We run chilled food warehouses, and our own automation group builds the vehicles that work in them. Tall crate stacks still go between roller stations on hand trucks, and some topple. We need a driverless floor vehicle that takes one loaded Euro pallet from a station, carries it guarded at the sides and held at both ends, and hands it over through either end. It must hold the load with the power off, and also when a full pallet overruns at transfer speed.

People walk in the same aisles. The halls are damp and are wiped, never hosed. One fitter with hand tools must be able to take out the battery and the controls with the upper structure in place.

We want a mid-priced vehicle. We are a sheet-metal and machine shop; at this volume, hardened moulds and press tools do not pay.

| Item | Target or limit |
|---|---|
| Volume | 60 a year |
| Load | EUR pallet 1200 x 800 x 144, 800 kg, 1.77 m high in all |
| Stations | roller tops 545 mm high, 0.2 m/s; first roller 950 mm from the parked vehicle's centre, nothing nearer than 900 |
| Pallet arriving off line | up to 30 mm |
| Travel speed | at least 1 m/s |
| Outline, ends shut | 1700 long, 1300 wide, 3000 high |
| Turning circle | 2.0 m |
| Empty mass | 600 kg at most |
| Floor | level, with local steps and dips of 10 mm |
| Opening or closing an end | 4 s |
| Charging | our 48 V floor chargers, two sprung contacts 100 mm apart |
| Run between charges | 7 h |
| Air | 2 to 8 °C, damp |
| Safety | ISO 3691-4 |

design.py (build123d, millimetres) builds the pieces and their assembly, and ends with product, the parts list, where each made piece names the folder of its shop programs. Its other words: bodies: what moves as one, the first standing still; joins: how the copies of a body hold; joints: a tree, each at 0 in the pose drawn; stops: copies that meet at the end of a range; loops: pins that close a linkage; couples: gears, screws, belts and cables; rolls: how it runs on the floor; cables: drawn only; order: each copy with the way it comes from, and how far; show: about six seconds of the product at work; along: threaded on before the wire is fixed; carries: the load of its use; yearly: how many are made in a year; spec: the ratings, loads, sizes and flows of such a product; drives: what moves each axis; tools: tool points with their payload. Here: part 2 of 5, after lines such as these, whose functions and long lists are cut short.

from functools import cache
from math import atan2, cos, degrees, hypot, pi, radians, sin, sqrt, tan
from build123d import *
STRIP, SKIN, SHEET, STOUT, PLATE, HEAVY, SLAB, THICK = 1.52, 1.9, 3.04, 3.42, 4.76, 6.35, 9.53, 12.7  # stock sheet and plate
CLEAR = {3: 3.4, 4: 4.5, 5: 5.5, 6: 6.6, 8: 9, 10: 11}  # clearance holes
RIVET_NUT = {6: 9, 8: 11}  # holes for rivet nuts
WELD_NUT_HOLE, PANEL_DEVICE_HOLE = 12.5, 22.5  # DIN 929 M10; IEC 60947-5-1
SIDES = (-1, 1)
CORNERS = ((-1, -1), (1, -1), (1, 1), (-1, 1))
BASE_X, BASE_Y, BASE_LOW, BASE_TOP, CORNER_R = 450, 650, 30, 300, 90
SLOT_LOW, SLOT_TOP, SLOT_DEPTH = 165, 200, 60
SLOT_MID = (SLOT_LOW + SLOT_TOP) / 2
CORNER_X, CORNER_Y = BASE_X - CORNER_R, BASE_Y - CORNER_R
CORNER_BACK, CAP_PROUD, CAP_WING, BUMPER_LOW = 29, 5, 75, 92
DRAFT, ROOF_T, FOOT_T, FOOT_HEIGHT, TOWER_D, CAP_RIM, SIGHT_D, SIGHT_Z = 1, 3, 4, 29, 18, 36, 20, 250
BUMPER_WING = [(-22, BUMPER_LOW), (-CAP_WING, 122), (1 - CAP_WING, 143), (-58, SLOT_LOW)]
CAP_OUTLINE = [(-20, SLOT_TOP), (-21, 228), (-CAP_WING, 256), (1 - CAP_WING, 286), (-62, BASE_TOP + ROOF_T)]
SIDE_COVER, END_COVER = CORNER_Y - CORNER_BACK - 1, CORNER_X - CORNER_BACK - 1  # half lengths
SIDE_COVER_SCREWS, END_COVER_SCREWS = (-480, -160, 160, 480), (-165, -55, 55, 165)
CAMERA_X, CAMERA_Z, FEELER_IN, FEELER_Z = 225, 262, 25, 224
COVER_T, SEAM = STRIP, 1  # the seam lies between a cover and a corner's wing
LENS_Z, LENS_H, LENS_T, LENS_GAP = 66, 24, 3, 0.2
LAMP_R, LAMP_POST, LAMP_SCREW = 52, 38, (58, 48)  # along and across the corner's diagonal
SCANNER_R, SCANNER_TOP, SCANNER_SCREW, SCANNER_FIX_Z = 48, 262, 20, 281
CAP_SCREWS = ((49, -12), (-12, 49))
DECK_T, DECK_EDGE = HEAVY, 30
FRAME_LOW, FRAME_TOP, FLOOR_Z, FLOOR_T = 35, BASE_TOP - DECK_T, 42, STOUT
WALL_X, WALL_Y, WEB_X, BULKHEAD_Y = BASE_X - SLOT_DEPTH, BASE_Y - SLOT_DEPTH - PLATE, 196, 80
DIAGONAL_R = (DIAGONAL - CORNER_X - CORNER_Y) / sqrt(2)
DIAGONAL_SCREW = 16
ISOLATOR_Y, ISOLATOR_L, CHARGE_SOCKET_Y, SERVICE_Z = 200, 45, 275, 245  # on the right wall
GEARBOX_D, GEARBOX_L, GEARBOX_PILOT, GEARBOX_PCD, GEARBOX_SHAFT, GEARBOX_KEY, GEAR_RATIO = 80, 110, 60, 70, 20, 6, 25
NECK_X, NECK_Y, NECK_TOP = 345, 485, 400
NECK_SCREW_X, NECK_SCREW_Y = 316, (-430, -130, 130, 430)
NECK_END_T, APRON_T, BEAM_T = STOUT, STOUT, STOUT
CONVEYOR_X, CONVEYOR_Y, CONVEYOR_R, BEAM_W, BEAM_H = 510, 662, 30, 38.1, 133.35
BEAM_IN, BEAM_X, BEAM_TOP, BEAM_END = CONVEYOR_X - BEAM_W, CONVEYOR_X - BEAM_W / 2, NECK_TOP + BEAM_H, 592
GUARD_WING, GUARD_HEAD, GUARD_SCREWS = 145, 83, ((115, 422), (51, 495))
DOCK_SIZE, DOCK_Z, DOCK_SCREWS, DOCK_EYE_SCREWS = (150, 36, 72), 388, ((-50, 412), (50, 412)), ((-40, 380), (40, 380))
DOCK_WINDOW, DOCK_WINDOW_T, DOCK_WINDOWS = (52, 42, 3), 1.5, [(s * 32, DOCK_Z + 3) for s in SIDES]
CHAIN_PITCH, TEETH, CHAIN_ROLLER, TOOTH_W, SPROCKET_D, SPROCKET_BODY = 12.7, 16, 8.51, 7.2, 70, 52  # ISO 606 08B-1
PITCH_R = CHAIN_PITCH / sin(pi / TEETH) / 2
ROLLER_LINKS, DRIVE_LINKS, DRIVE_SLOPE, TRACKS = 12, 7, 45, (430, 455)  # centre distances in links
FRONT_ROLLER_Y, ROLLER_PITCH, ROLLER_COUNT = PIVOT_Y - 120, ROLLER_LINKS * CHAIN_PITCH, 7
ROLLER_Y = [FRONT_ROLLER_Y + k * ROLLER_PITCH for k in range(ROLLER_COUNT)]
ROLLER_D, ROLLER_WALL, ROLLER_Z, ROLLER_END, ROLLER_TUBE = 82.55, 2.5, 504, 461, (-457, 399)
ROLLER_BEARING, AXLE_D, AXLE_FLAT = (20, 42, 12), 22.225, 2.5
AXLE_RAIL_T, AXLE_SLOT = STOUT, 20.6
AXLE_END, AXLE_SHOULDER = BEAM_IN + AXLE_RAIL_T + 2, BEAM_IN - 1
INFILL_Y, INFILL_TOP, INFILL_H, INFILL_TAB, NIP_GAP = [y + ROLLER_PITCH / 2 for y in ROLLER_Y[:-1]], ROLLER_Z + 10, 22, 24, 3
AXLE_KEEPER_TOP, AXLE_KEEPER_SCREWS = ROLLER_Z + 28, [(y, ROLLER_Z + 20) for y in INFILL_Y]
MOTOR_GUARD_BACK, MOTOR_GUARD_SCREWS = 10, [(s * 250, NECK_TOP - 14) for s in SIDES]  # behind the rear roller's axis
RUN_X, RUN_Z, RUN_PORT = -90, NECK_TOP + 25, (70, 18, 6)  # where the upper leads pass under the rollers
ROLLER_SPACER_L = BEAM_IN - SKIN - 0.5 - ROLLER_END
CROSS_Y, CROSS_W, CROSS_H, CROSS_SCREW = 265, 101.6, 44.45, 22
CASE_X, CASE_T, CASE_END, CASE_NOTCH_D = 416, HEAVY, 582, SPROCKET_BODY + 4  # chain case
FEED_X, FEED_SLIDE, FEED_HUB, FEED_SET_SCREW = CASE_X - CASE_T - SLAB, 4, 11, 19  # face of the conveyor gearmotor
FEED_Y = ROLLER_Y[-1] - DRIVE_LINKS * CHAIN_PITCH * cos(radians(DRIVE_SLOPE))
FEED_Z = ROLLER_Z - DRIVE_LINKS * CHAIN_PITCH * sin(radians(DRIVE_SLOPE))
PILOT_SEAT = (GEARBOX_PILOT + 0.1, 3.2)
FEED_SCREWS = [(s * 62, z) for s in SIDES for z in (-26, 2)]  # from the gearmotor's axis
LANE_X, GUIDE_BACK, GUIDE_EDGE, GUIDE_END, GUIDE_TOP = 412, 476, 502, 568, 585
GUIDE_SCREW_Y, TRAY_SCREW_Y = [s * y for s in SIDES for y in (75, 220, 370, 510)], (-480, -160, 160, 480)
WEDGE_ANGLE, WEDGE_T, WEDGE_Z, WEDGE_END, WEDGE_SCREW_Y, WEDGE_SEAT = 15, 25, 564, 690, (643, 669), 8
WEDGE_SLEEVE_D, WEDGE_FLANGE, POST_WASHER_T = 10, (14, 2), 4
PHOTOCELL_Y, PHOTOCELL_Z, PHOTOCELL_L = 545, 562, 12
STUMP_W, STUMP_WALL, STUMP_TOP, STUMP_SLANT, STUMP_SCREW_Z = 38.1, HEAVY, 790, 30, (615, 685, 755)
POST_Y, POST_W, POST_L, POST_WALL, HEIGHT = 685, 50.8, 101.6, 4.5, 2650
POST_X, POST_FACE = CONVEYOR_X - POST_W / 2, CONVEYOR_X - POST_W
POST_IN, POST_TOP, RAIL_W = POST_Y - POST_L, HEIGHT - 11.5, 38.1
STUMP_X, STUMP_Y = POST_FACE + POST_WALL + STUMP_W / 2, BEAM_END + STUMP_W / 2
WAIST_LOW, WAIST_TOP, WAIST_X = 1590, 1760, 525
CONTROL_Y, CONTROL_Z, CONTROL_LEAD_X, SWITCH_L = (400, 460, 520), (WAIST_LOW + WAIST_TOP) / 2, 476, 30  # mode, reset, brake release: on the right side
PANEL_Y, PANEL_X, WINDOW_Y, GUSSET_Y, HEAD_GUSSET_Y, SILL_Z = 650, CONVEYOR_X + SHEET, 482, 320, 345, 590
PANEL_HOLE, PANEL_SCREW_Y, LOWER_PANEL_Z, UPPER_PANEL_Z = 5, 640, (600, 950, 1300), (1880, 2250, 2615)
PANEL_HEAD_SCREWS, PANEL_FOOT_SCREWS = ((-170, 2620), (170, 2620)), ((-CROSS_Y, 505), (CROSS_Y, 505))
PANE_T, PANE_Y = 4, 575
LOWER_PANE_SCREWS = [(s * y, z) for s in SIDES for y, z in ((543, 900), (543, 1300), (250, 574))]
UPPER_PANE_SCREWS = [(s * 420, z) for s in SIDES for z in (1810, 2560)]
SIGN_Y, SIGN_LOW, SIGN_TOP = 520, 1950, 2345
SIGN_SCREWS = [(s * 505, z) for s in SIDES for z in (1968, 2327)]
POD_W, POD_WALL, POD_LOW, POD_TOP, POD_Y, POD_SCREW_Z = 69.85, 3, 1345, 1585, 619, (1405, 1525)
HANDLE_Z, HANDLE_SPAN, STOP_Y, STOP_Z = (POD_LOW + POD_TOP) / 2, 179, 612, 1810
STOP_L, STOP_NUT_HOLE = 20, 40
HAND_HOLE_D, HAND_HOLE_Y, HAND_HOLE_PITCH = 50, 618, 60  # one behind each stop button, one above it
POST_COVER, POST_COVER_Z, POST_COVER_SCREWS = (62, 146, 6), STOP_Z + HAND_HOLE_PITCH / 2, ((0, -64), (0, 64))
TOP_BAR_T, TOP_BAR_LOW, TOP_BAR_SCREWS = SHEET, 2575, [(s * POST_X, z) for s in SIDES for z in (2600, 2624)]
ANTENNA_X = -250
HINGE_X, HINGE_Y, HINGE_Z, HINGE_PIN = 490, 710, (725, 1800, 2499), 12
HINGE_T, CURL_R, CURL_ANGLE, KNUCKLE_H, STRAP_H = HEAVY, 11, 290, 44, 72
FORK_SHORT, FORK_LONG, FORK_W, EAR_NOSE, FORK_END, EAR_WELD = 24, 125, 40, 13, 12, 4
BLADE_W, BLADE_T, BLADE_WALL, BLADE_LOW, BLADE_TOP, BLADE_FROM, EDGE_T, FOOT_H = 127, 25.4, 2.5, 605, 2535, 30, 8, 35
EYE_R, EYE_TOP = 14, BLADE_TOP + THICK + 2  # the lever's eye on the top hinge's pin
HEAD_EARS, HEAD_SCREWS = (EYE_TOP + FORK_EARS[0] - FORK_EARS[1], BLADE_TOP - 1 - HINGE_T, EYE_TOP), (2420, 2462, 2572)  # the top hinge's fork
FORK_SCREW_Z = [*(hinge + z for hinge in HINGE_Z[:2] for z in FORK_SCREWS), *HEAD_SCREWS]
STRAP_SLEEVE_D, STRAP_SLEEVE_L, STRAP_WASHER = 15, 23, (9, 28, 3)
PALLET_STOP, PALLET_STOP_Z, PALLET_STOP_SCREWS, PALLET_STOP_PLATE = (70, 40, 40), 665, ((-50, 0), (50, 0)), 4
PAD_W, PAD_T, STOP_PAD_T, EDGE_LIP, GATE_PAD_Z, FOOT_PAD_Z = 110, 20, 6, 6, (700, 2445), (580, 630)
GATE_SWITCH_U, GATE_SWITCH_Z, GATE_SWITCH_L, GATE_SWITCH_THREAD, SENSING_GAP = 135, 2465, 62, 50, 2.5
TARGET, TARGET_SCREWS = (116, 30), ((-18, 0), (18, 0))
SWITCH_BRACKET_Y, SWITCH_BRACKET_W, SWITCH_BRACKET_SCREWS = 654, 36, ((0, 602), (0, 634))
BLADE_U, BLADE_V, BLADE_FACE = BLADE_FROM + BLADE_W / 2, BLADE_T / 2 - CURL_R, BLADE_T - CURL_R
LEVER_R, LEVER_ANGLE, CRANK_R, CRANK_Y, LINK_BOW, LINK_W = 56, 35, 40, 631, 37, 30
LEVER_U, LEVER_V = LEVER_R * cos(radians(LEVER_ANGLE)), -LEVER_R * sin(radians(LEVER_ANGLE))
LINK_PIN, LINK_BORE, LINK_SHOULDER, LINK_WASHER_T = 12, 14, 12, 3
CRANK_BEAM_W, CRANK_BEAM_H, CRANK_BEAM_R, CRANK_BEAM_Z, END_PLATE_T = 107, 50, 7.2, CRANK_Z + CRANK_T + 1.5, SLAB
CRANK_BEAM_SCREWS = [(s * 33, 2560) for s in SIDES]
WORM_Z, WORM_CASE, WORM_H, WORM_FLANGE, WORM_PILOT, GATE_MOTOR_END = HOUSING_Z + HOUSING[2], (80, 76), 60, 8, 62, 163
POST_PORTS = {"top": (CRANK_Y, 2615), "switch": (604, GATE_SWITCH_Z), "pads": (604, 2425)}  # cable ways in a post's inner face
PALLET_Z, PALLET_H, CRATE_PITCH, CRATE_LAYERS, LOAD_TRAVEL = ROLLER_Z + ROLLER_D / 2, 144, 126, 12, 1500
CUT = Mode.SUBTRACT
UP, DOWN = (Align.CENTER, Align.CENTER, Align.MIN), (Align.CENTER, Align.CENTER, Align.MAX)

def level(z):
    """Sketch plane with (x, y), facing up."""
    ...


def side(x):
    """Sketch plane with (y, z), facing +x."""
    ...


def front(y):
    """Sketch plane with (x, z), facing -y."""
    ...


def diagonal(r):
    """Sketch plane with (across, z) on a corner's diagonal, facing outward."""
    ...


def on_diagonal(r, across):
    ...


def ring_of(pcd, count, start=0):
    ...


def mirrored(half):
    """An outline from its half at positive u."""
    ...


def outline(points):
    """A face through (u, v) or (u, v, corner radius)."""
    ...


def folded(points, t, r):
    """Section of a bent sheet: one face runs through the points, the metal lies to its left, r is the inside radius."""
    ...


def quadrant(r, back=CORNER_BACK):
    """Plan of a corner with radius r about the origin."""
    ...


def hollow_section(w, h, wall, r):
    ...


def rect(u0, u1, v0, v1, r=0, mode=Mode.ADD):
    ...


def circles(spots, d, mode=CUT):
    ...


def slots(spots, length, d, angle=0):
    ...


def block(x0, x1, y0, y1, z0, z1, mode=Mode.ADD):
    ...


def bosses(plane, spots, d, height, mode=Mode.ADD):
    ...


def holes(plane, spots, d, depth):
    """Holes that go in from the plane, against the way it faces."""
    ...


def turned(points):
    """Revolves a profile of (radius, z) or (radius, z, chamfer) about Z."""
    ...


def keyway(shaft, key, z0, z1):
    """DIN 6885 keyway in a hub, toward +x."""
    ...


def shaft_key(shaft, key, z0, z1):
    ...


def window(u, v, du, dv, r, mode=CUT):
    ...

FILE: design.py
# ---------------------------------------------------------------- covers: along x, with y outward from the chassis
def wing_notches(half, wing, square_from):
    """Cuts a cover's ends back along a corner's wing, so that it comes off with the corners in place. From square_from up, where the sheet is bent, the cut is square."""
    edge = []
    for (u0, z0), (u1, z1) in zip(wing, wing[1:]):
        if z0 < square_from:
            edge += [(u0, z0), *([(u0 + (u1 - u0) * (square_from - z0) / (z1 - z0), square_from)] if z1 >= square_from else [])]
    with BuildSketch() as notch:
        add(outline([*edge, (edge[-1][0], BASE_TOP + 20), (20, BASE_TOP + 20), (20, edge[0][1])]))
        offset(amount=SEAM, kind=Kind.INTERSECTION)
    for s in SIDES:
        extrude(front(0) * Rot(0, 90 - 90 * s, 0) * Pos(half + CORNER_BACK + 1, 0) * notch.sketch, SLOT_DEPTH + 1, both=True, mode=CUT)


def skirt(half, screws, hem):
    section = [(2 * COVER_T, SLOT_TOP - 4), (2 * COVER_T, SLOT_LOW), (SLOT_DEPTH, SLOT_LOW), (SLOT_DEPTH, BASE_LOW), *([(SLOT_DEPTH - hem, BASE_LOW)] if hem else [])]
    with BuildPart() as cover:
        extrude(side(0) * folded(section[::-1], COVER_T, COVER_T), half, both=True)
        holes(front(0), [(x, SLOT_MID) for x in screws], CLEAR[5], 2 * COVER_T)
        wing_notches(half, BUMPER_WING, SLOT_LOW - 3 * COVER_T)
    return cover.part


@cache
def make_side_skirt():
    return skirt(SIDE_COVER, SIDE_COVER_SCREWS, 22)


@cache
def make_end_skirt():
    with BuildPart() as cover:
        add(skirt(END_COVER, END_COVER_SCREWS, 0))
        extrude(front(SLOT_DEPTH) * outline(mirrored([(205, BASE_LOW - 3), (165, BASE_LOW + 12)])), COVER_T, mode=CUT)  # way in for the charger
    return cover.part


def upper_cover(half, screws, cameras):
    section = [(COVER_T, SLOT_LOW + 3), (COVER_T, SLOT_TOP), (SLOT_DEPTH, SLOT_TOP), (SLOT_DEPTH, BASE_TOP), (SLOT_DEPTH - DECK_EDGE + 1, BASE_TOP)]
    with BuildPart() as cover:
        extrude(side(0) * folded(section, COVER_T, COVER_T), half, both=True)
        holes(front(0), [(x, SLOT_MID) for x in screws], CLEAR[5], COVER_T)
        holes(front(SLOT_DEPTH - COVER_T), [(s * (half - FEELER_IN), FEELER_Z) for s in SIDES], 18.4, COVER_T)
        for x in cameras:
            holes(front(SLOT_DEPTH - COVER_T), [(x, CAMERA_Z)], 30.4, COVER_T)
        wing_notches(half, CAP_OUTLINE, BASE_TOP - 3 * COVER_T)
    return cover.part


@cache
def make_side_cover():
    return upper_cover(SIDE_COVER, SIDE_COVER_SCREWS, ())


@cache
def make_service_cover():
    """The right side's cover: a hand reaches the isolator and the charging socket through its window."""
    with BuildPart() as cover:
        add(make_side_cover())
        with BuildSketch(front(SLOT_DEPTH)):
            rect(-ISOLATOR_Y + 45, -CHARGE_SOCKET_Y - 45, SERVICE_Z - 32, SERVICE_Z + 38, 15)
        extrude(amount=COVER_T, mode=CUT)
    return cover.part


@cache
def make_end_cover():
    with BuildPart() as cover:
        add(upper_cover(END_COVER, END_COVER_SCREWS, (-CAMERA_X, CAMERA_X)))
        with BuildSketch(level(SLOT_TOP)):  # slots in the underside let sound and warm air out
            with Locations((0, SLOT_DEPTH / 2 + 2)), GridLocations(12, 0, 11, 1):
                SlotOverall(32, 5, rotation=90)
        extrude(amount=COVER_T, mode=CUT)
    return cover.part


def slot_strip(half, screws):
    with BuildPart() as strip:
        with BuildSketch(front(2 * COVER_T)):
            rect(-half, half, SLOT_LOW + 2, SLOT_TOP - 2, 2)
            circles([(x, SLOT_MID) for x in screws], CLEAR[5])
        extrude(amount=-STRIP)
    return strip.part


@cache
def make_side_strip():
    return slot_strip(SIDE_COVER, SIDE_COVER_SCREWS)


@cache
def make_end_strip():
    return slot_strip(END_COVER, END_COVER_SCREWS)


# ---------------------------------------------------------------- corners: about the centre of the corner's radius
LAMP_SCREWS = [on_diagonal(LAMP_SCREW[0], s * LAMP_SCREW[1]) for s in SIDES]


def corner_core(low, top):
    """The room inside a corner's shell: it clears the covers at the top and widens downward with the draft."""
    with BuildPart() as core:
        extrude(level(low) * quadrant(CORNER_R + 0.1 + (top - low) * tan(radians(DRAFT)), 2 * CAP_WING), top - low, taper=DRAFT)
    return core.part


def corner_shell(wing, roof):
    """A moulded shell that stands proud of the covers: wing is its outline on each face, roof the plan of its top."""
    outer, low, top = CORNER_R + CAP_PROUD, wing[0][1], wing[-1][1]
    profile = outline([*wing, (2 * outer, top), (2 * outer, low)])
    with BuildPart() as shell:
        extrude(level(low) * quadrant(outer, 2 * CAP_WING), top - low, taper=DRAFT)
        fillet(shell.faces().sort_by(Axis.Z)[-1].edges().filter_by(lambda e: max((e @ 0.5).X, (e @ 0.5).Y) > 0), ROOF_T)
        extrude(front(0) * profile, 2 * outer, both=True, mode=Mode.INTERSECT)
        extrude(side(0) * profile, 2 * outer, both=True, mode=Mode.INTERSECT)
        add(corner_core(low, top - ROOF_T), mode=CUT)
        with BuildSketch(level(top)):
            add(quadrant(CORNER_R + 0.1, 2 * CAP_WING))
            add(roof, mode=CUT)
        extrude(amount=-ROOF_T, mode=CUT)
    return shell.part


def corner_bumper_as_moulded():
    edge, wall = CORNER_R + 1, WALL_X - CORNER_X + 1
    back = DIAGONAL_R * sqrt(2) - wall
    with BuildPart() as bumper:
        add(corner_shell(BUMPER_WING, outline([(edge, -CAP_WING), (edge, edge), (-CAP_WING, edge), (-CAP_WING, wall), (back, wall), (wall, back), (wall, -CAP_WING)])))
        with BuildSketch(level(SLOT_LOW)):  # foot on the chassis
            with Locations(on_diagonal(DIAGONAL_R + FOOT_T / 2, 0)):
                Rectangle(FOOT_T, 54, rotation=45)
        extrude(amount=FOOT_HEIGHT, taper=DRAFT / 2)
        for spot in LAMP_SCREWS:  # towers for the lamp housing
            with Locations((*spot, BUMPER_LOW)):
                Cone(TOWER_D / 2, TOWER_D / 2 + 1.3, SLOT_LOW - BUMPER_LOW, align=UP)
                Cylinder(2.4, ROOF_T, align=UP, mode=CUT)
                with Locations((0, 0, ROOF_T)):
                    Cone(TOWER_D / 2 - 2.2, TOWER_D / 2 - 0.9, SLOT_LOW - BUMPER_LOW - ROOF_T, align=UP, mode=CUT)
    return bumper.part


@cache
def make_corner_bumper():
    with BuildPart() as bumper:
        add(corner_bumper_as_moulded())
        holes(diagonal(DIAGONAL_R + FOOT_T), [(s * DIAGONAL_SCREW, SLOT_MID) for s in SIDES], CLEAR[5], FOOT_T)
    return bumper.part


def corner_cap_as_moulded():
    with BuildSketch() as roof:
        add(quadrant(CORNER_R + 1, CAP_WING))
        add(quadrant(CAP_RIM, 2 * CAP_WING), mode=CUT)
    with BuildPart() as cap:
        add(corner_shell(CAP_OUTLINE, roof.sketch))
        holes(level(BASE_TOP + ROOF_T), CAP_SCREWS, CLEAR[5], ROOF_T)
    return cap.part


@cache
def make_corner_cap():
    with BuildPart() as cap:
        add(corner_cap_as_moulded())
        holes(diagonal(CORNER_R + CAP_PROUD), [(0, SIGHT_Z)], SIGHT_D, 8)  # sight of the scanner's lamps
    return cap.part


@cache
def make_lamp_housing():
    with BuildPart() as housing:
        with BuildSketch(level(BASE_LOW)):
            add(quadrant(CORNER_R))
            add(quadrant(CORNER_R - 5), mode=CUT)
        extrude(amount=BUMPER_LOW - BASE_LOW)
        with BuildSketch(level(BUMPER_LOW)):
            add(quadrant(CORNER_R - 1))
            add(outline([on_diagonal(r, a) for r, a in ((LAMP_R, -150), (LAMP_R, 150), (-90, 150), (-90, -150))]), mode=CUT)
        extrude(amount=-4)
        with BuildSketch(diagonal(LAMP_R)):  # posts for the light board
            for s in SIDES:
                rect(s * (LAMP_POST - 4.5), s * (LAMP_POST + 4.5), LENS_Z - 5, BUMPER_LOW - 2)
            circles([(s * LAMP_POST, LENS_Z) for s in SIDES], 2.3)
        extrude(amount=11)
        with BuildSketch(Plane.XZ):
            rect(CORNER_R - LENS_T, CORNER_R + 1, LENS_Z - LENS_H / 2 - 0.2, LENS_Z + LENS_H / 2 + 0.2)
        revolve(axis=Axis.Z, revolution_arc=90, mode=CUT)
        with BuildSketch(Plane.XZ.rotated((0, 0, 3))):
            rect(CORNER_R - 6, CORNER_R, LENS_Z - LENS_H / 2 + 3, LENS_Z + LENS_H / 2 - 3)
        revolve(axis=Axis.Z, revolution_arc=84, mode=CUT)
        bosses(level(BUMPER_LOW - 16), LAMP_SCREWS, 10, 16)
        holes(level(BUMPER_LOW), LAMP_SCREWS, 3.3, 16)
    return housing.part


@cache
def make_lens():
    with BuildPart() as lens:
        with BuildSketch(Plane.XZ.rotated((0, 0, LENS_GAP))):
            rect(CORNER_R - LENS_T, CORNER_R, -LENS_H / 2, LENS_H / 2)
        revolve(axis=Axis.Z, revolution_arc=90 - 2 * LENS_GAP)
    return lens.part


@cache
def make_scanner_bracket():
    """x runs out along the diagonal."""
    with BuildPart() as bracket:
        extrude(front(0) * folded([(DIAGONAL_R, FRAME_TOP - 1), (DIAGONAL_R, SCANNER_TOP), (SCANNER_R + 14, SCANNER_TOP)], SHEET, SHEET), 30, both=True)
        holes(level(SCANNER_TOP + SHEET), [(SCANNER_R, s * SCANNER_SCREW) for s in SIDES], CLEAR[5], SHEET)
        with BuildSketch(side(DIAGONAL_R)):
            with Locations(*[(s * DIAGONAL_SCREW, SCANNER_FIX_Z) for s in SIDES]):
                SlotOverall(8, CLEAR[5], rotation=90)
        extrude(amount=SHEET, mode=CUT)
    return bracket.part


@cache
def make_scanner():
    """Hangs from its foot at z = 0; the scan plane lies in the middle of the slot."""
    low = SLOT_LOW + 2 - SCANNER_TOP
    with BuildPart() as scanner:
        extrude(outline([(-40, -40, 5), (40, -40, 39), (40, 40, 39), (-40, 40, 5)]), -57)
        turned([(0, -57), (38, -57), (35, low + 6), (38, low + 6), (38, low, 2), (0, low)])
        holes(level(0), [(0, s * SCANNER_SCREW) for s in SIDES], 5, 10)
    return scanner.part


@cache
def make_scanner_blank():
    low = SLOT_LOW + 2 - SCANNER_TOP
    spots = [(0, s * SCANNER_SCREW) for s in SIDES]
    with BuildPart() as blank:
        turned([(0, 0), (38, 0, 1), (38, low, 1), (35.5, low), (35.5, -3), (0, -3)])
        bosses(level(-10), spots, 13, 8)
        holes(level(0), spots, 6, 10)
    return blank.part


@cache
def make_barrel(d, length, rim, head=3):
    """Threaded sensor or camera: the back of its head at z = 0. A short lead with an M12 plug leaves its tail."""
    with BuildPart() as barrel:
        turned([(0, -length), (d / 2, -length, 1), (d / 2, 0), (rim / 2, 0), (rim / 2, head, 1), (d / 2 - 3, head), (d / 2 - 4, head - 1.5), (0, head - 1.5)])
    return barrel.part


def panel_device(length, height):
    """Collar and body of a switch or socket for a 22.5 hole."""
    turned([(0, -length), (10, -length), (10, -16), (11, -16), (11, 0), (16, 0), (16, height, 2), (0, height)])


@cache
def make_switch(length=SWITCH_L):
    with BuildPart() as switch:
        panel_device(length, 10)
        block(-4, 4, -15, 15, 10, 24)
    return switch.part


@cache
def make_key_switch():
    with BuildPart() as switch:
        panel_device(SWITCH_L, 14)
        block(-1.2, 1.2, -4, 4, 4, 14, CUT)
    return switch.part


@cache
def make_button():
    with BuildPart() as button:
        panel_device(SWITCH_L, 10)
        holes(level(10), [(0, 0)], 23, 1.5)
    return button.part


@cache
def make_charge_socket():
    """Drawn with its cap on."""
    with BuildPart() as socket:
        panel_device(SWITCH_L, 10)
        turned([(0, 10), (13, 10), (13, 22, 1.5), (0, 22)])
    return socket.part


# ---------------------------------------------------------------- adapter frame and conveyor deck
CROSS_SCREWS = [s * CROSS_Y + k * CROSS_SCREW for s in SIDES for k in SIDES]
AXLE_SEAT_Z = ROLLER_Z - ROLLER_BEARING[0] / 2 + AXLE_FLAT


@cache
def make_adapter_rail():
    height, x = NECK_TOP - BASE_TOP, NECK_SCREW_X - NECK_X
    with BuildPart() as rail:
        extrude(front(0) * folded([(-50, 0), (0, 0), (0, height), (-50, height)], PLATE, PLATE), NECK_Y - NECK_END_T, both=True)
        holes(level(PLATE), [(x, y) for y in NECK_SCREW_Y], CLEAR[10], PLATE)
        holes(level(height), [(x, y) for y in NECK_SCREW_Y], 18, PLATE)  # for the driver
        holes(level(height), [(x, y) for y in CROSS_SCREWS], WELD_NUT_HOLE, PLATE)
    return rail.part


@cache
def make_adapter_end():
    with BuildPart() as end:
        with BuildSketch(front(0)):
            rect(-NECK_X, NECK_X, 0, NECK_TOP - BASE_TOP, 2)
            circles([(x, z - BASE_TOP) for x, z in MOTOR_GUARD_SCREWS], 5)
        extrude(amount=NECK_END_T)
    return end.part


@cache
def make_side_beam():
    """A channel that the axle rail closes to a box. The outer face looks to +x."""
    outer, edge = BEAM_W / 2, AXLE_RAIL_T - BEAM_W / 2
    with BuildPart() as beam:
        extrude(front(0) * folded([(edge, NECK_TOP), (outer, NECK_TOP), (outer, BEAM_TOP), (edge, BEAM_TOP)], BEAM_T, BEAM_T), BEAM_END, both=True)
        with BuildSketch(level(BEAM_TOP)):  # the axles' ends pass these notches, on whichever side the beam lies
            for y in (s * y for s in SIDES for y in ROLLER_Y):
                window(edge, y, 8, AXLE_SLOT, 2, Mode.ADD)
        extrude(amount=-BEAM_T, mode=CUT)
        holes(side(outer), [*PANEL_FOOT_SCREWS, *((s * (CONVEYOR_Y - GUARD_SCREWS[0][0]), GUARD_SCREWS[0][1]) for s in SIDES)], 5, BEAM_T)
        holes(level(BEAM_TOP), [(0, y) for y in GUIDE_SCREW_Y], 5, BEAM_T)
        holes(level(NECK_TOP + BEAM_T), [(0, y) for y in TRAY_SCREW_Y], 5, BEAM_T)
    return beam.part


@cache
def make_axle_rail():
    """The rollers drop into its slots."""
    with BuildPart() as rail:
        with BuildSketch(side(0)):
            rect(-BEAM_END, BEAM_END, NECK_TOP, BEAM_TOP)
            for y in ROLLER_Y:
                rect(y - AXLE_SLOT / 2, y + AXLE_SLOT / 2, AXLE_SEAT_Z, BEAM_TOP + 10, 3, CUT)
            circles(AXLE_KEEPER_SCREWS, 5)
        extrude(amount=AXLE_RAIL_T)
    return rail.part


@cache
def make_axle_keeper():
    """Holds the axles down in their slots."""
    with BuildPart() as keeper:
        with BuildSketch(side(0)):
            rect(ROLLER_Y[0] - 28, ROLLER_Y[-1] + 28, ROLLER_Z, AXLE_KEEPER_TOP, 3)
            circles([(y, ROLLER_Z) for y in ROLLER_Y], AXLE_SLOT)
            circles(AXLE_KEEPER_SCREWS, CLEAR[5])
        extrude(amount=-SKIN)
    return keeper.part


@cache
def make_cross_beam():
    with BuildPart() as beam:
        extrude(side(0) * folded(mirrored([(-CROSS_W / 2, CROSS_H), (-CROSS_W / 2, 0)]), PLATE, PLATE), BEAM_IN, both=True)
        holes(level(PLATE), [(sx * NECK_SCREW_X, sy * CROSS_SCREW) for sx, sy in CORNERS], CLEAR[10], PLATE)
    return beam.part


@cache
def make_apron():
    """The outer face lies at y = 0."""
    with BuildPart() as apron:
        extrude(level(NECK_TOP) * folded(mirrored([(CONVEYOR_X, BEAM_END - CONVEYOR_Y), (CONVEYOR_X, 0)]), APRON_T, CONVEYOR_R - APRON_T), BEAM_H)
        holes(front(-APRON_T), [(s * (CONVEYOR_X - u), z) for s in SIDES for u, z in GUARD_SCREWS], 5, APRON_T)
        holes(front(-APRON_T), DOCK_SCREWS, 5, APRON_T)
        for x in (CONVEYOR_X, APRON_T - CONVEYOR_X):
            holes(side(x), [(-GUARD_SCREWS[1][0], GUARD_SCREWS[1][1])], 5, APRON_T)
    return apron.part


@cache
def make_post_stump():
    """Spigot for a post, 3.7 narrower than its bore. The slant leads the post on, and the screws draw it against the face at -x."""
    with BuildPart() as stump:
        extrude(level(NECK_TOP) * hollow_section(STUMP_W, STUMP_W, STUMP_WALL, 8), STUMP_TOP + STUMP_W - NECK_TOP)
        split(bisect_by=Plane(Pos(0, 0, STUMP_TOP) * Rot(0, -STUMP_SLANT, 0)), keep=Keep.BOTTOM)
        holes(side(STUMP_WALL - STUMP_W / 2), [(0, z) for z in STUMP_SCREW_Z], 8, STUMP_WALL)
    return stump.part


@cache
def make_corner_guard():
    """The origin is the deck's corner, as if it were sharp."""
    profile = outline([(-GUARD_WING, NECK_TOP, 4), (20, NECK_TOP), (20, 518), (-GUARD_HEAD, 518, 4), (-GUARD_HEAD, 462, 4), (-GUARD_WING, 441, 4)])
    with BuildPart() as guard:
        extrude(level(NECK_TOP) * folded([(PLATE, -GUARD_WING), (PLATE, PLATE), (-GUARD_WING, PLATE)], PLATE, CONVEYOR_R), BEAM_H)
        extrude(front(0) * profile, 2 * GUARD_WING, both=True, mode=Mode.INTERSECT)
        extrude(side(0) * profile, 2 * GUARD_WING, both=True, mode=Mode.INTERSECT)
        holes(front(0), [(-u, z) for u, z in GUARD_SCREWS], CLEAR[5], PLATE)
        holes(side(PLATE), [(-u, z) for u, z in GUARD_SCREWS], CLEAR[5], PLATE)
    return guard.part


@cache
def make_dock_cradle():
    """Its back lies on the apron at y = 0."""
    width, depth, height = DOCK_SIZE
    with BuildPart() as cradle:
        with BuildSketch(front(0)):
            rect(-width / 2, width / 2, DOCK_Z - height / 2, DOCK_Z + height / 2, 4)
        extrude(amount=-depth)
        block(5 - width / 2, width / 2 - 5, 4, depth, DOCK_Z - height / 2 + 8, DOCK_Z + height, CUT)
        holes(front(0), [*DOCK_SCREWS, *DOCK_EYE_SCREWS], CLEAR[5], 4)
        holes(front(0), [(0, DOCK_Z - 8)], 14, 4)
    return cradle.part


@cache
def make_dock_transceiver():
    width, depth, height = DOCK_SIZE
    with BuildPart() as box:
        with BuildSketch(front(4)):
            rect(6 - width / 2, width / 2 - 6, DOCK_Z - height / 2 + 8, DOCK_Z + height / 2, 3)
        extrude(amount=4 - depth)
        with BuildSketch(front(depth)):
            with Locations(*DOCK_WINDOWS):
                RectangleRounded(*DOCK_WINDOW)
        extrude(amount=DOCK_WINDOW_T, mode=CUT)
        holes(front(4), DOCK_EYE_SCREWS, 5, 10)
        holes(front(4), DOCK_SCREWS, 12, 4)
    return box.part


@cache
def make_dock_window():
    with BuildPart() as glass:
        with BuildSketch():
            RectangleRounded(*DOCK_WINDOW)
        extrude(amount=-DOCK_WINDOW_T)
    return glass.part


def lane_side(low):
    """Guides the pallet: a hat section whose face looks to -x and reaches down to low."""
    section = [(GUIDE_EDGE, BEAM_TOP + SHEET), (GUIDE_BACK, BEAM_TOP + SHEET), (GUIDE_BACK, GUIDE_TOP), (LANE_X, GUIDE_TOP), (LANE_X, low)]
    with BuildPart() as hat:
        extrude(front(0) * folded(section, SHEET, SHEET), CASE_END, both=True)
        holes(level(BEAM_TOP + SHEET), [(BEAM_X, y) for y in GUIDE_SCREW_Y], CLEAR[5], SHEET)
    return hat.part


@cache
def make_guide():
    """The photocells sit in its back, out of the pallet's reach, and look through notches in its face."""
    with BuildPart() as guide:
        add(lane_side(PALLET_Z + 4))
        holes(side(GUIDE_BACK), [(s * PHOTOCELL_Y, PHOTOCELL_Z) for s in SIDES], 18.4, SHEET)
        with BuildSketch(side(LANE_X)):
            for s in SIDES:
                rect(s * PHOTOCELL_Y - 11, s * PHOTOCELL_Y + 11, BEAM_TOP, PHOTOCELL_Z + 11, 8)
        extrude(amount=SHEET, mode=CUT)
        for s in SIDES:  # ways for their leads
            block(GUIDE_BACK - 15, GUIDE_EDGE, s * GUIDE_END, s * CASE_END, BEAM_TOP, GUIDE_TOP, CUT)
    return guide.part


def entry_wedge_blank():
    nose, flare = LANE_X - 0.5 - POST_FACE, POST_IN + 8
    with BuildPart() as blank:
        extrude(outline([(0, POST_IN), (0, WEDGE_END), (nose + (WEDGE_END - flare) * tan(radians(WEDGE_ANGLE)), WEDGE_END, 8), (nose, flare, 20), (nose, POST_IN, 3)]), WEDGE_T / 2, both=True)
    return blank.part


@cache
def make_entry_wedge():
    """Steers a pallet that comes up to 35 aside into the lane. Its back lies on the post at x = 0."""
    with BuildPart() as wedge:
        add(entry_wedge_blank())
        holes(side(0), [(y, 0) for y in WEDGE_SCREW_Y], WEDGE_SLEEVE_D + 0.2, WEDGE_SEAT)
        holes(side(-WEDGE_SEAT), [(y, 0) for y in WEDGE_SCREW_Y], WEDGE_FLANGE[0] + 1, POST_FACE - LANE_X)
    return wedge.part


@cache
def make_wedge_sleeve():
    """Takes the screw's preload off the plastic."""
    r, flange, top = WEDGE_SLEEVE_D / 2, WEDGE_FLANGE[0] / 2, WEDGE_SEAT + WEDGE_FLANGE[1]
    with BuildPart() as sleeve:
        turned([(3.2, 0), (r, 0, 0.3), (r, WEDGE_SEAT), (flange, WEDGE_SEAT), (flange, top, 0.3), (3.2, top)])
    return sleeve.part


# ---------------------------------------------------------------- chain case and nip guards: no gap in them lets a finger through
@cache
def make_chain_cover():
    with BuildPart() as cover:
        add(lane_side(ROLLER_Z + 0.5))
        holes(side(LANE_X + SHEET), [(y, ROLLER_Z) for y in ROLLER_Y], CASE_NOTCH_D, SHEET)
        holes(side(LANE_X + SHEET), AXLE_KEEPER_SCREWS, 5, SHEET)
    return cover.part


@cache
def make_chain_wall():
    """Stands on the cross beams and carries the conveyor's gearmotor."""
    with BuildPart() as wall:
        with BuildSketch(side(0)):
            rect(-CASE_END, CASE_END, NECK_TOP, ROLLER_Z)
            circles([(y, ROLLER_Z) for y in ROLLER_Y], CASE_NOTCH_D)
            for y in (-CROSS_Y, CROSS_Y):
                rect(y - CROSS_W / 2 - 0.5, y + CROSS_W / 2 + 0.5, 0, NECK_TOP + CROSS_H, mode=CUT)
                add(Pos(y, NECK_TOP) * outline(mirrored([(CROSS_W / 2 - 7, PLATE + 2, 6), (CROSS_W / 2 - 7, CROSS_H)])))
            rect(FEED_Y - 42 - FEED_SLIDE, FEED_Y + 42 + FEED_SLIDE, 0, FEED_Z + 43, 42, CUT)
            circles([(FEED_Y + y, FEED_Z + z) for y, z in FEED_SCREWS], 8)
        extrude(amount=-CASE_T)
    return wall.part


@cache
def make_chain_end():
    with BuildPart() as end:
        with BuildSketch(front(0)):
            add(outline([(CASE_X, NECK_TOP), (BEAM_IN, NECK_TOP), (BEAM_IN, GUIDE_TOP - SHEET - 1, 4), (CASE_X, GUIDE_TOP - SHEET - 1, 4)]))
        extrude(amount=PLATE / 2, both=True)
    return end.part


@cache
def make_chain_tray():
    """Closes the deck from below on each side of the adapter frame; on the right it is the chain case's floor."""
    with BuildPart() as tray:
        with BuildSketch():
            rect(NECK_X + 1, GUIDE_EDGE, -CASE_END, CASE_END, 5)
            circles([(BEAM_X, y) for y in TRAY_SCREW_Y], CLEAR[5])
        extrude(amount=-SKIN)
    return tray.part

@cache
def make_infill():
    """Fills the space between two rollers at the height of their axles, where it forms no wedge. Its tabs lie on the left axle keeper and on the chain cover."""
    half, left, underside, relief = (ROLLER_PITCH - ROLLER_D) / 2 - NIP_GAP, SKIN - BEAM_IN, INFILL_TOP - SKIN, 5
    with BuildPart() as infill:
        extrude(side(left + relief) * folded(mirrored([(half, INFILL_TOP - INFILL_H), (half, INFILL_TOP)]), SKIN, SKIN), LANE_X - left - 2 * relief)
        extrude(front(0) * folded([(left, AXLE_KEEPER_TOP), (left, underside), (LANE_X, underside), (LANE_X, AXLE_KEEPER_TOP)], SKIN, SKIN), INFILL_TAB / 2, both=True)
        holes(side(LANE_X), [(0, AXLE_KEEPER_SCREWS[0][1])], CLEAR[5], LANE_X - left)
    return infill.part


@cache
def make_motor_guard():
    """Stands under the rear roller, square to its skin, and keeps a hand from the gap between that roller and the gearmotor."""
    y, top = ROLLER_Y[-1] + MOTOR_GUARD_BACK, ROLLER_Z - sqrt((ROLLER_D / 2 + NIP_GAP) ** 2 - MOTOR_GUARD_BACK ** 2)
    left, right, shelf = NIP_GAP - BEAM_IN, FEED_X - 1, NECK_TOP + SKIN
    with BuildPart() as guard:
        extrude(side(left) * folded([(y, top), (y, shelf), (NECK_Y, shelf), (NECK_Y, NECK_TOP - 24)], SKIN, SKIN), right - left)
        for s in SIDES:  # the trays lie here
            block(s * (NECK_X - 5), s * BEAM_IN, NECK_Y, NECK_Y + 6, BASE_TOP, shelf, CUT)
        holes(front(NECK_Y), MOTOR_GUARD_SCREWS, CLEAR[5], SKIN)
        with BuildSketch(front(y)):
            window(RUN_X, RUN_Z, *RUN_PORT, Mode.ADD)
        extrude(amount=-SKIN, mode=CUT)
    return guard.part


# ---------------------------------------------------------------- rollers and their drive; z runs along the roller
ROLLER_BORE, BEARING_SEAT = ROLLER_D / 2 - ROLLER_WALL, ROLLER_END - ROLLER_BEARING[2]


@cache
def make_roller_tube():
    with BuildPart() as tube:
        with BuildSketch(level(ROLLER_TUBE[0])):
            Circle(ROLLER_D / 2)
            Circle(ROLLER_BORE, mode=CUT)
        extrude(amount=ROLLER_TUBE[1] - ROLLER_TUBE[0])
    return tube.part


@cache
def make_roller_hub():
    """Its outer face lies at z = 0."""
    seat, depth, flange = ROLLER_BEARING[1] / 2 - 0.01, ROLLER_BEARING[2], -ROLLER_END - ROLLER_TUBE[0]
    with BuildPart() as hub:
        turned([(seat, 0, 0.5), (ROLLER_D / 2 - 0.5, 0, 1), (ROLLER_D / 2 - 0.5, flange), (ROLLER_BORE - 0.15, flange), (ROLLER_BORE - 0.15, -16, 1),
                (seat - 3, -16, 0.3), (seat - 3, -depth), (seat, -depth)])
    return hub.part


def tooth_gap():
    """One gap of the sprocket, on +x: the roller's seat and two flanks."""
    seat, flank = CHAIN_ROLLER / 2 + 0.1, radians(32)
    root = (PITCH_R - seat * sin(flank), seat * cos(flank))
    tip = (root[0] + 9 * cos(flank), root[1] + 9 * sin(flank))
    with BuildSketch() as gap:
        with BuildLine():
            ThreePointArc(root, (PITCH_R - seat, 0), (root[0], -root[1]))
            Polyline(root, tip, (tip[0], -tip[1]), (root[0], -root[1]))
        make_face()
    return gap.sketch


def cut_teeth(z):
    for k in range(TEETH):
        extrude(level(z) * Rot(0, 0, k * 360 / TEETH) * tooth_gap(), TOOTH_W / 2, both=True, mode=CUT)


def sprocket_rim(z, root):
    return [(root, z + TOOTH_W / 2), (SPROCKET_D / 2, z + TOOTH_W / 2, 0.8), (SPROCKET_D / 2, z - TOOTH_W / 2, 0.8), (root, z - TOOTH_W / 2)]


@cache
def make_sprocket_head():
    """Its outer face lies at z = 0."""
    seat, depth, flange, body = ROLLER_BEARING[1] / 2 - 0.01, ROLLER_BEARING[2], ROLLER_TUBE[1] - ROLLER_END, SPROCKET_BODY / 2
    rims = [x - ROLLER_END for x in reversed(TRACKS)]
    with BuildPart() as head:
        turned([(seat, 0, 0.5), (body, 0, 0.5), *sprocket_rim(rims[0], body), *sprocket_rim(rims[1], body), (body, flange + 4), (ROLLER_D / 2 - 0.5, flange + 4),
                (ROLLER_D / 2 - 0.5, flange), (ROLLER_BORE - 0.15, flange), (ROLLER_BORE - 0.15, flange - 8, 1), (seat - 3, flange - 8, 0.3), (seat - 3, -depth), (seat, -depth)])
        for z in rims:
            cut_teeth(z)
    return head.part


@cache
def make_roller_axle():
    """The flats lie in the beams' slots, and keep it from turning and from shifting."""
    r = ROLLER_BEARING[0] / 2 - 0.005  # the inner rings stand still, and slide on
    half = [(0, AXLE_END), (r, AXLE_END, 1), (r, BEARING_SEAT), (AXLE_D / 2, BEARING_SEAT)]
    with BuildPart() as axle:
        turned([*half, *((p[0], -p[1], *p[2:]) for p in reversed(half))])
        for s in SIDES:
            block(-r, r, -AXLE_D, AXLE_SEAT_Z - ROLLER_Z, s * AXLE_SHOULDER, s * AXLE_END, CUT)
    return axle.part


@cache
def make_roller_spacer():
    with BuildPart() as spacer:
        turned([(10.1, 0), (12.5, 0), (12.5, ROLLER_SPACER_L, 0.3), (10.1, ROLLER_SPACER_L, 0.3)])
    return spacer.part


@cache
def make_chain(links):
    """A loop round two sprockets that stand links pitches apart along x."""
    span = links * CHAIN_PITCH
    bend = ring_of(2 * PITCH_R, TEETH, 90)[1:TEETH // 2]
    pins = [*((k * CHAIN_PITCH, s * PITCH_R) for k in range(links + 1) for s in SIDES), *bend, *((span - x, y) for x, y in bend)]
    with BuildPart() as chain:
        for z in (-7.2, 4.1):
            with BuildSketch(level(z)):
                with Locations((span / 2, 0)):
                    SlotCenterToCenter(span, 2 * PITCH_R + 11.4)
                    SlotCenterToCenter(span, 2 * PITCH_R - 11.4, mode=CUT)
            extrude(amount=3.1)
        bosses(level(-4.1), pins, CHAIN_ROLLER, 8.2)
        bosses(level(-8.5), pins, 4.45, 17)
        with BuildSketch(level(7.2)):  # the connecting link, with its clip toward +z
            with Locations((3.5 * CHAIN_PITCH, PITCH_R)):
                SlotCenterToCenter(CHAIN_PITCH, 9)
        extrude(amount=5.2)
    return chain.part


@cache
def make_motor_plate():
    """Carries the conveyor's gearmotor, whose face lies at z = 0; its slots tension the chain."""
    with BuildPart() as plate:
        with BuildSketch():
            add(outline([(-80, -40, 5), (80, -40, 5), (80, 14, 5), (-80, 14, 5)]))
            Circle(43.5)
            rect(-80, 80, -50, -40, mode=CUT)
            Circle(16, mode=CUT)
            circles(ring_of(GEARBOX_PCD, 4, 45), CLEAR[6])
            slots(FEED_SCREWS, CLEAR[8] + 2 * FEED_SLIDE, CLEAR[8])
        extrude(amount=SLAB)
        bosses(level(0), [(0, 0)], *PILOT_SEAT, CUT)
    return plate.part


@cache
def make_feed_motor():
    """Servo gearmotor: face at z = 0."""
    with BuildPart() as motor:
        turned([(12.5, 3), (GEARBOX_PILOT / 2, 3, 0.5), (GEARBOX_PILOT / 2, 0), (GEARBOX_D / 2, 0, 1), (GEARBOX_D / 2, -100, 3), (0, -100),
                (0, -41), (25, -41), (25, -20), (12.5, -20)])
        with BuildSketch(level(-100)):
            RectangleRounded(60, 60, 9)
        extrude(amount=-150)
        block(-44, -28, -11, 11, -240, -190)  # sockets
        holes(level(0), ring_of(GEARBOX_PCD, 4, 45), 6, 14)
    return motor.part


@cache
def make_feed_shaft():
    r = GEARBOX_SHAFT / 2 - 0.005
    with BuildPart() as shaft:
        turned([(0, -40.9), (24.9, -40.9), (24.9, -20.1), (12.45, -20.1), (12.45, 4), (r, 4), (r, 40, 1), (0, 40)])
        shaft_key(GEARBOX_SHAFT, GEARBOX_KEY, 9, 37)
    return shaft.part


@cache
def make_feed_sprocket():
    with BuildPart() as sprocket:
        rim = sprocket_rim(TRACKS[0] - FEED_X, 20)
        turned([(GEARBOX_SHAFT / 2, rim[0][1]), *rim[1:], (20, FEED_HUB, 1), (GEARBOX_SHAFT / 2, FEED_HUB, 0.5)])
        cut_teeth(TRACKS[0] - FEED_X)
        keyway(GEARBOX_SHAFT, GEARBOX_KEY, 0, 40)
        holes(front(-20), [(0, FEED_SET_SCREW)], 6, 12)
    return sprocket.part


# ---------------------------------------------------------------- enclosure
@cache
def make_right_post():
    """For the front left and the rear right corner: the outside looks to +x, the gate hangs on +y."""
    x, y, mid = POST_W / 2, POST_L / 2, POST_Y - POST_L / 2
    inner = side(POST_WALL - x)
    with BuildPart() as post:
        extrude(level(BEAM_TOP) * hollow_section(POST_W, POST_L, POST_WALL, 3), POST_TOP - BEAM_TOP)
        holes(inner, [(STUMP_Y - mid, z) for z in STUMP_SCREW_Z], 13, POST_WALL)  # 2.5 each way for the welded frames
        holes(inner, [(v - mid, WEDGE_Z) for v in WEDGE_SCREW_Y], RIVET_NUT[6], POST_WALL)
        holes(side(x), [(PANEL_SCREW_Y - mid, z) for z in LOWER_PANEL_Z + UPPER_PANEL_Z], 4, POST_WALL)
        holes(side(x), [(POD_Y - mid, z) for z in POD_SCREW_Z], CLEAR[6], POST_WALL)
        holes(inner, [(POD_Y - mid, z) for z in POD_SCREW_Z], 12, POST_WALL)  # for the driver
        holes(side(x), [(STOP_Y - mid, STOP_Z)], STOP_NUT_HOLE, POST_WALL)  # room for a socket on the stop button's nut
        holes(inner, [(HAND_HOLE_Y - mid, STOP_Z + z) for z in (0, HAND_HOLE_PITCH)], HAND_HOLE_D, POST_WALL)  # to the stop button's nut and plug
        holes(inner, [(HAND_HOLE_Y - mid, POST_COVER_Z + z) for _, z in POST_COVER_SCREWS], 4, POST_WALL)
        holes(inner, [(CRANK_Y + v - mid, z) for v, z in CRANK_BEAM_SCREWS], RIVET_NUT[8], POST_WALL)
        holes(inner, [(v - mid, z) for v, z in POST_PORTS.values()], 20, POST_WALL)  # cable ways that pass an M12 plug
        holes(front(-y), [(CONTROL_LEAD_X - POST_X, CONTROL_Z)], 20, POST_WALL)
        holes(front(y - POST_WALL), [(HINGE_X - POST_X, z) for z in FORK_SCREW_Z], RIVET_NUT[8], POST_WALL)
        holes(front(y - POST_WALL), [(0, z) for u, z in TOP_BAR_SCREWS if u > 0], RIVET_NUT[8], POST_WALL)
    return post.part


@cache
def make_left_post():
    return mirror(make_right_post(), Plane.YZ)


@cache
def make_post_cover():
    """Closes a post's hand holes."""
    with BuildPart() as cover:
        with BuildSketch():
            RectangleRounded(*POST_COVER)
            circles(POST_COVER_SCREWS, CLEAR[4])
        extrude(amount=SKIN)
    return cover.part


@cache
def make_top_rail():
    with BuildPart() as rail:
        extrude(front(0) * hollow_section(RAIL_W, RAIL_W, POST_WALL, 3), POST_IN, both=True)
        holes(side(RAIL_W / 2), [(y, z - POST_TOP + RAIL_W / 2) for y, z in PANEL_HEAD_SCREWS], 4, POST_WALL)
    return rail.part


@cache
def make_waist_rail():
    depth, height = WAIST_X - POST_FACE - 3, WAIST_TOP - WAIST_LOW
    with BuildPart() as rail:
        extrude(front(0) * folded([(-depth, 0), (0, 0), (0, height), (-depth, height)], SHEET, 4), POST_IN, both=True)
    return rail.part


@cache
def make_control_rail():
    """The right side's waist rail, with the operator's controls beside the rear handle."""
    with BuildPart() as rail:
        add(make_waist_rail())
        holes(side(0), [(y, CONTROL_Z - WAIST_LOW) for y in CONTROL_Y], PANEL_DEVICE_HOLE, SHEET)
    return rail.part


@cache
def make_lower_panel():
    top = WAIST_LOW - 0.5
    with BuildPart() as panel:
        with BuildSketch(side(0)):
            add(outline(mirrored([(400, 480, 10), (565, 560, 10), (PANEL_Y, 560, 3), (PANEL_Y, top, 3), (WINDOW_Y, top), (WINDOW_Y, 800, 10), (GUSSET_Y, 756, 10), (GUSSET_Y, SILL_Z, 10)])))
            circles([(s * PANEL_SCREW_Y, z) for s in SIDES for z in LOWER_PANEL_Z], PANEL_HOLE)
            circles([*PANEL_FOOT_SCREWS, *LOWER_PANE_SCREWS], CLEAR[5])
            circles([(s * POD_Y, z) for s in SIDES for z in POD_SCREW_Z], CLEAR[6])
        extrude(amount=SHEET)
    return panel.part


@cache
def make_upper_panel():
    low = WAIST_TOP + 0.5
    with BuildPart() as panel:
        with BuildSketch(side(0)):
            add(outline(mirrored([(PANEL_Y, HEIGHT - 2, 3), (PANEL_Y, low, 3), (HEAD_GUSSET_Y, low), (HEAD_GUSSET_Y, 1870, 10), (WINDOW_Y, 1910, 10),
                                  (WINDOW_Y, 2445, 10), (HEAD_GUSSET_Y, 2490, 10), (HEAD_GUSSET_Y, POST_TOP - RAIL_W, 10)])))
            circles([*((s * PANEL_SCREW_Y, z) for s in SIDES for z in UPPER_PANEL_Z), *PANEL_HEAD_SCREWS], PANEL_HOLE)
            circles([*UPPER_PANE_SCREWS, *SIGN_SCREWS], CLEAR[5])
            circles([(s * STOP_Y, STOP_Z) for s in SIDES], PANEL_DEVICE_HOLE)
        extrude(amount=SHEET)
    return panel.part


def pane(low, top, screws):
    """Lies flat: x is the vehicle's y, y its height above the pane's foot."""
    with BuildPart() as sheet:
        with BuildSketch():
            rect(-PANE_Y, PANE_Y, 0, top - low, 8)
            circles([(y, z - low) for y, z in screws], 8.5)  # room to swell
        extrude(amount=-PANE_T)
    return sheet.part


LOWER_PANE_Z, UPPER_PANE_Z = (556, WAIST_LOW - 3), (WAIST_TOP + 3, POST_TOP - RAIL_W - 3)


@cache
def make_lower_pane():
    return pane(*LOWER_PANE_Z, LOWER_PANE_SCREWS)


@cache
def make_upper_pane():
    return pane(*UPPER_PANE_Z, UPPER_PANE_SCREWS + SIGN_SCREWS)


@cache
def make_sign():
    with BuildPart() as sign:
        with BuildSketch(side(0)):
            rect(-SIGN_Y, SIGN_Y, SIGN_LOW, SIGN_TOP, 5)
            circles(SIGN_SCREWS, CLEAR[5])
        extrude(amount=SKIN)
    return sign.part


@cache
def make_top_bar():
    """Its web lies on the posts at y = 0."""
    with BuildPart() as bar:
        extrude(side(0) * folded([(TOP_BAR_T, TOP_BAR_LOW), (TOP_BAR_T, HEIGHT), (-POST_L, HEIGHT)], TOP_BAR_T, 4), CONVEYOR_X, both=True)
        holes(front(0), TOP_BAR_SCREWS, CLEAR[8], TOP_BAR_T)
        holes(level(HEIGHT), [(ANTENNA_X, CRANK_Y - POST_Y)], 12.5, TOP_BAR_T)
        with BuildSketch(level(HEIGHT)):  # for the gate motor and its lead
            rect(-WORM_CASE[0] / 2 - 4, GATE_MOTOR_END + 50, -2 * POST_L, CRANK_Y + WORM_CASE[1] / 2 + 2 - POST_Y, 8)
        extrude(amount=-TOP_BAR_T, mode=CUT)
        with BuildSketch(front(0)):  # for the top hinges
            for s in SIDES:
                rect(s * (POST_FACE - 2), s * (CONVEYOR_X + 10), TOP_BAR_LOW - 10, HEAD_SCREWS[-1] + FORK_END + 2, 3)
        extrude(amount=-TOP_BAR_T, mode=CUT)
    return bar.part


@cache
def make_antenna():
    """A low dome on a hollow stud."""
    with BuildPart() as antenna:
        turned([(0, -13), (6, -13, 0.6), (6, 0), (32, 0), (32, 14, 8), (0, 14)])
    return antenna.part


@cache
def make_pod():
    """About its middle: the handle looks to +y, the post lies at -x."""
    wall, middle = POD_W / 2 - POD_WALL, (POD_LOW + POD_TOP) / 2
    with BuildPart() as pod:
        extrude(hollow_section(POD_W, POD_W, POD_WALL, 5), POD_TOP - middle, both=True)
        holes(front(wall), [(0, s * HANDLE_SPAN / 2) for s in SIDES], RIVET_NUT[6], POD_WALL)
        holes(side(-wall), [(0, z - middle) for z in POD_SCREW_Z], RIVET_NUT[6], POD_WALL)
    return pod.part


@cache
def make_pod_plug():
    # Its gripping ribs are not drawn
    with BuildPart() as plug:
        with BuildSketch():
            RectangleRounded(POD_W, POD_W, 5)
        extrude(amount=3)
        chamfer(plug.faces().sort_by(Axis.Z)[-1].edges(), 1.5)
        extrude(hollow_section(POD_W - 2 * POD_WALL, POD_W - 2 * POD_WALL, 2, 3), -12)
    return plug.part


@cache
def make_handle():
    """Bridge handle: along y, its feet on z = 0."""
    end = HANDLE_SPAN / 2 + 11
    with BuildPart() as handle:
        extrude(side(0) * outline(mirrored([(end, 0), (end - 3, 50, 26)]) + mirrored([(23 - end, 0), (26 - end, 34, 12)])), 12, both=True)
        fillet([e for e in handle.edges() if abs(abs((e @ 0.5).X) - 12) < 0.01 and (e @ 0.5).Z > 0.01], 4)
        holes(level(50), [(0, s * HANDLE_SPAN / 2) for s in SIDES], 11, 42)
        holes(level(8), [(0, s * HANDLE_SPAN / 2) for s in SIDES], CLEAR[6], 8)
    return handle.part


@cache
def make_stop_button():
    """A short lead with an M12 plug leaves its tail."""
    with BuildPart() as collar:
        turned([(0, -STOP_L), (10, -STOP_L), (10, -14), (11, -14), (11, 0), (30, 0), (30, 3, 1), (14, 3), (14, 8), (0, 8)])
    return collar.part


@cache
def make_stop_mushroom():
    with BuildPart() as head:
        turned([(0, 8), (9, 8), (9, 13), (15, 13), (15, 19), (10, 22), (0, 23)])
    return head.part


# ---------------------------------------------------------------- gates: x is u, y is v
@cache
def make_gate_blade():
    with BuildPart() as blade:
        extrude(level(BLADE_LOW) * hollow_section(BLADE_W, BLADE_T, BLADE_WALL, 2), BLADE_TOP - BLADE_LOW)
        holes(front(-BLADE_T / 2), [(0, z) for z in HINGE_Z], CLEAR[8], BLADE_WALL)
        holes(front(BLADE_T / 2 - BLADE_WALL), [(0, z) for z in HINGE_Z], STRAP_SLEEVE_D + 0.5, BLADE_WALL)
        holes(front(BLADE_T / 2 - BLADE_WALL), [(x, PALLET_STOP_Z) for x, _ in PALLET_STOP_SCREWS], RIVET_NUT[6], BLADE_WALL)
        holes(front(BLADE_T / 2 - BLADE_WALL), [(x, GATE_SWITCH_Z) for x, _ in TARGET_SCREWS], RIVET_NUT[6], BLADE_WALL)
    return blade.part


@cache
def make_strap_sleeve():
    """Keeps the bolt from crushing the blade."""
    with BuildPart() as sleeve:
        turned([(4.2, 0), (STRAP_SLEEVE_D / 2, 0, 0.3), (STRAP_SLEEVE_D / 2, STRAP_SLEEVE_L, 0.3), (4.2, STRAP_SLEEVE_L)])
    return sleeve.part


@cache
def make_gate_edge():
    """Pressure-sensitive safety edge on the blade's side at x = 0. Its lip leads the blade as that closes, and senses a finger against the post."""
    with BuildPart() as edge:
        extrude(outline([(0, -BLADE_T / 2), (EDGE_T, -BLADE_T / 2, 6), (EDGE_T, BLADE_T / 2 + EDGE_LIP, 5), (0, BLADE_T / 2 + EDGE_LIP, 1)]), (BLADE_TOP - BLADE_LOW) / 2, both=True)
    return edge.part


@cache
def make_pad(low, top):
    """Pressure-sensitive foam bumper on the face with which the blade closes on the load."""
    with BuildPart() as pad:
        extrude(level(low) * outline(mirrored([(PAD_W / 2, 0), (PAD_W / 2, PAD_T, 8)])), top - low)
        holes(front(0), [(0, z) for z in HINGE_Z], STRAP_WASHER[1] + 2, PAD_T)
    return pad.part


@cache
def make_pallet_stop():
    """Rubber block on a steel plate that spans the blade; it meets the pallet's top boards."""
    width, height, reach = PALLET_STOP
    with BuildPart() as stop:
        with BuildSketch():
            RectangleRounded(BLADE_W - 7, height, 4)
            circles(PALLET_STOP_SCREWS, CLEAR[6])
        extrude(amount=PALLET_STOP_PLATE)
        with BuildSketch(level(PALLET_STOP_PLATE)):
            RectangleRounded(width, height, 6)
        extrude(amount=reach - PALLET_STOP_PLATE - STOP_PAD_T, taper=2)
    return stop.part


@cache
def make_stop_pad():
    """Pressure-sensitive mat on the pallet stop's face."""
    with BuildPart() as pad:
        with BuildSketch():
            RectangleRounded(PALLET_STOP[0] - 3, PALLET_STOP[1] - 3, 5)
        extrude(amount=-STOP_PAD_T)
    return pad.part


@cache
def make_gate_switch():
    """Threaded barrel with an M12 socket in its tail. Its face, at z = 0, looks at the shut blade's target; its two nuts set the gap."""
    with BuildPart() as switch:
        turned([(0, 0), (9, 0, 0.6), (9, -GATE_SWITCH_THREAD, 0.6), (6, -GATE_SWITCH_THREAD), (6, -GATE_SWITCH_L, 0.5), (0, -GATE_SWITCH_L)])
    return switch.part


@cache
def make_switch_bracket():
    """Hangs under the crank beam, above the load."""
    section = [(SWITCH_BRACKET_Y, GATE_SWITCH_Z - SWITCH_BRACKET_W / 2), (SWITCH_BRACKET_Y, CRANK_BEAM_Z), (SWITCH_BRACKET_SCREWS[0][1] - 10, CRANK_BEAM_Z)]
    with BuildPart() as bracket:
        extrude(side(0) * folded(section, SHEET, SHEET), SWITCH_BRACKET_W / 2, both=True)
        holes(level(CRANK_BEAM_Z), SWITCH_BRACKET_SCREWS, CLEAR[5], SHEET)
        holes(front(SWITCH_BRACKET_Y - SHEET), [(0, GATE_SWITCH_Z)], 18.4, SHEET)
    return bracket.part


@cache
def make_switch_target():
    """Steel for the gate switch to sense."""
    with BuildPart() as target:
        with BuildSketch():
            RectangleRounded(*TARGET, 3)
            circles(TARGET_SCREWS, CLEAR[6])
        extrude(amount=SHEET)
    return target.part


@cache
def make_gate_foot():
    with BuildPart() as foot:
        for width, thick, r, height, floor in ((BLADE_W + 2 * EDGE_T, BLADE_T, 4, -FOOT_H, -2.5), (BLADE_W - 2 * BLADE_WALL - 0.1, BLADE_T - 2 * BLADE_WALL - 0.1, 3, 20, 0)):
            with BuildSketch():
                RectangleRounded(width, thick, r)
            extrude(amount=height, taper=DRAFT)
            with BuildSketch(level(height)):
                RectangleRounded(width - 5, thick - 5, 1.2)
            extrude(amount=floor - height, taper=DRAFT, mode=CUT)
    return foot.part


@cache
def make_gate_lever():
    """Closes the blade's top. Its ear takes the link, and its eye hands the link's pull straight to the hinge pin, past the strap."""
    end = BLADE_FROM + BLADE_W
    with BuildPart() as lever:
        with BuildSketch():
            add(outline([(-EYE_R, BLADE_FACE, 13), (-EYE_R, -8, 13), (LEVER_U - 10, LEVER_V - 15, 14), (LEVER_U + 20, LEVER_V - 15, 14), (LEVER_U + 60, -CURL_R, 15), (end, -CURL_R, 2), (end, BLADE_FACE, 2)]))
            circles([(LEVER_U, LEVER_V)], 10)
            circles([(0, 0)], LINK_BORE)
        extrude(amount=THICK / 2, both=True)
    return lever.part
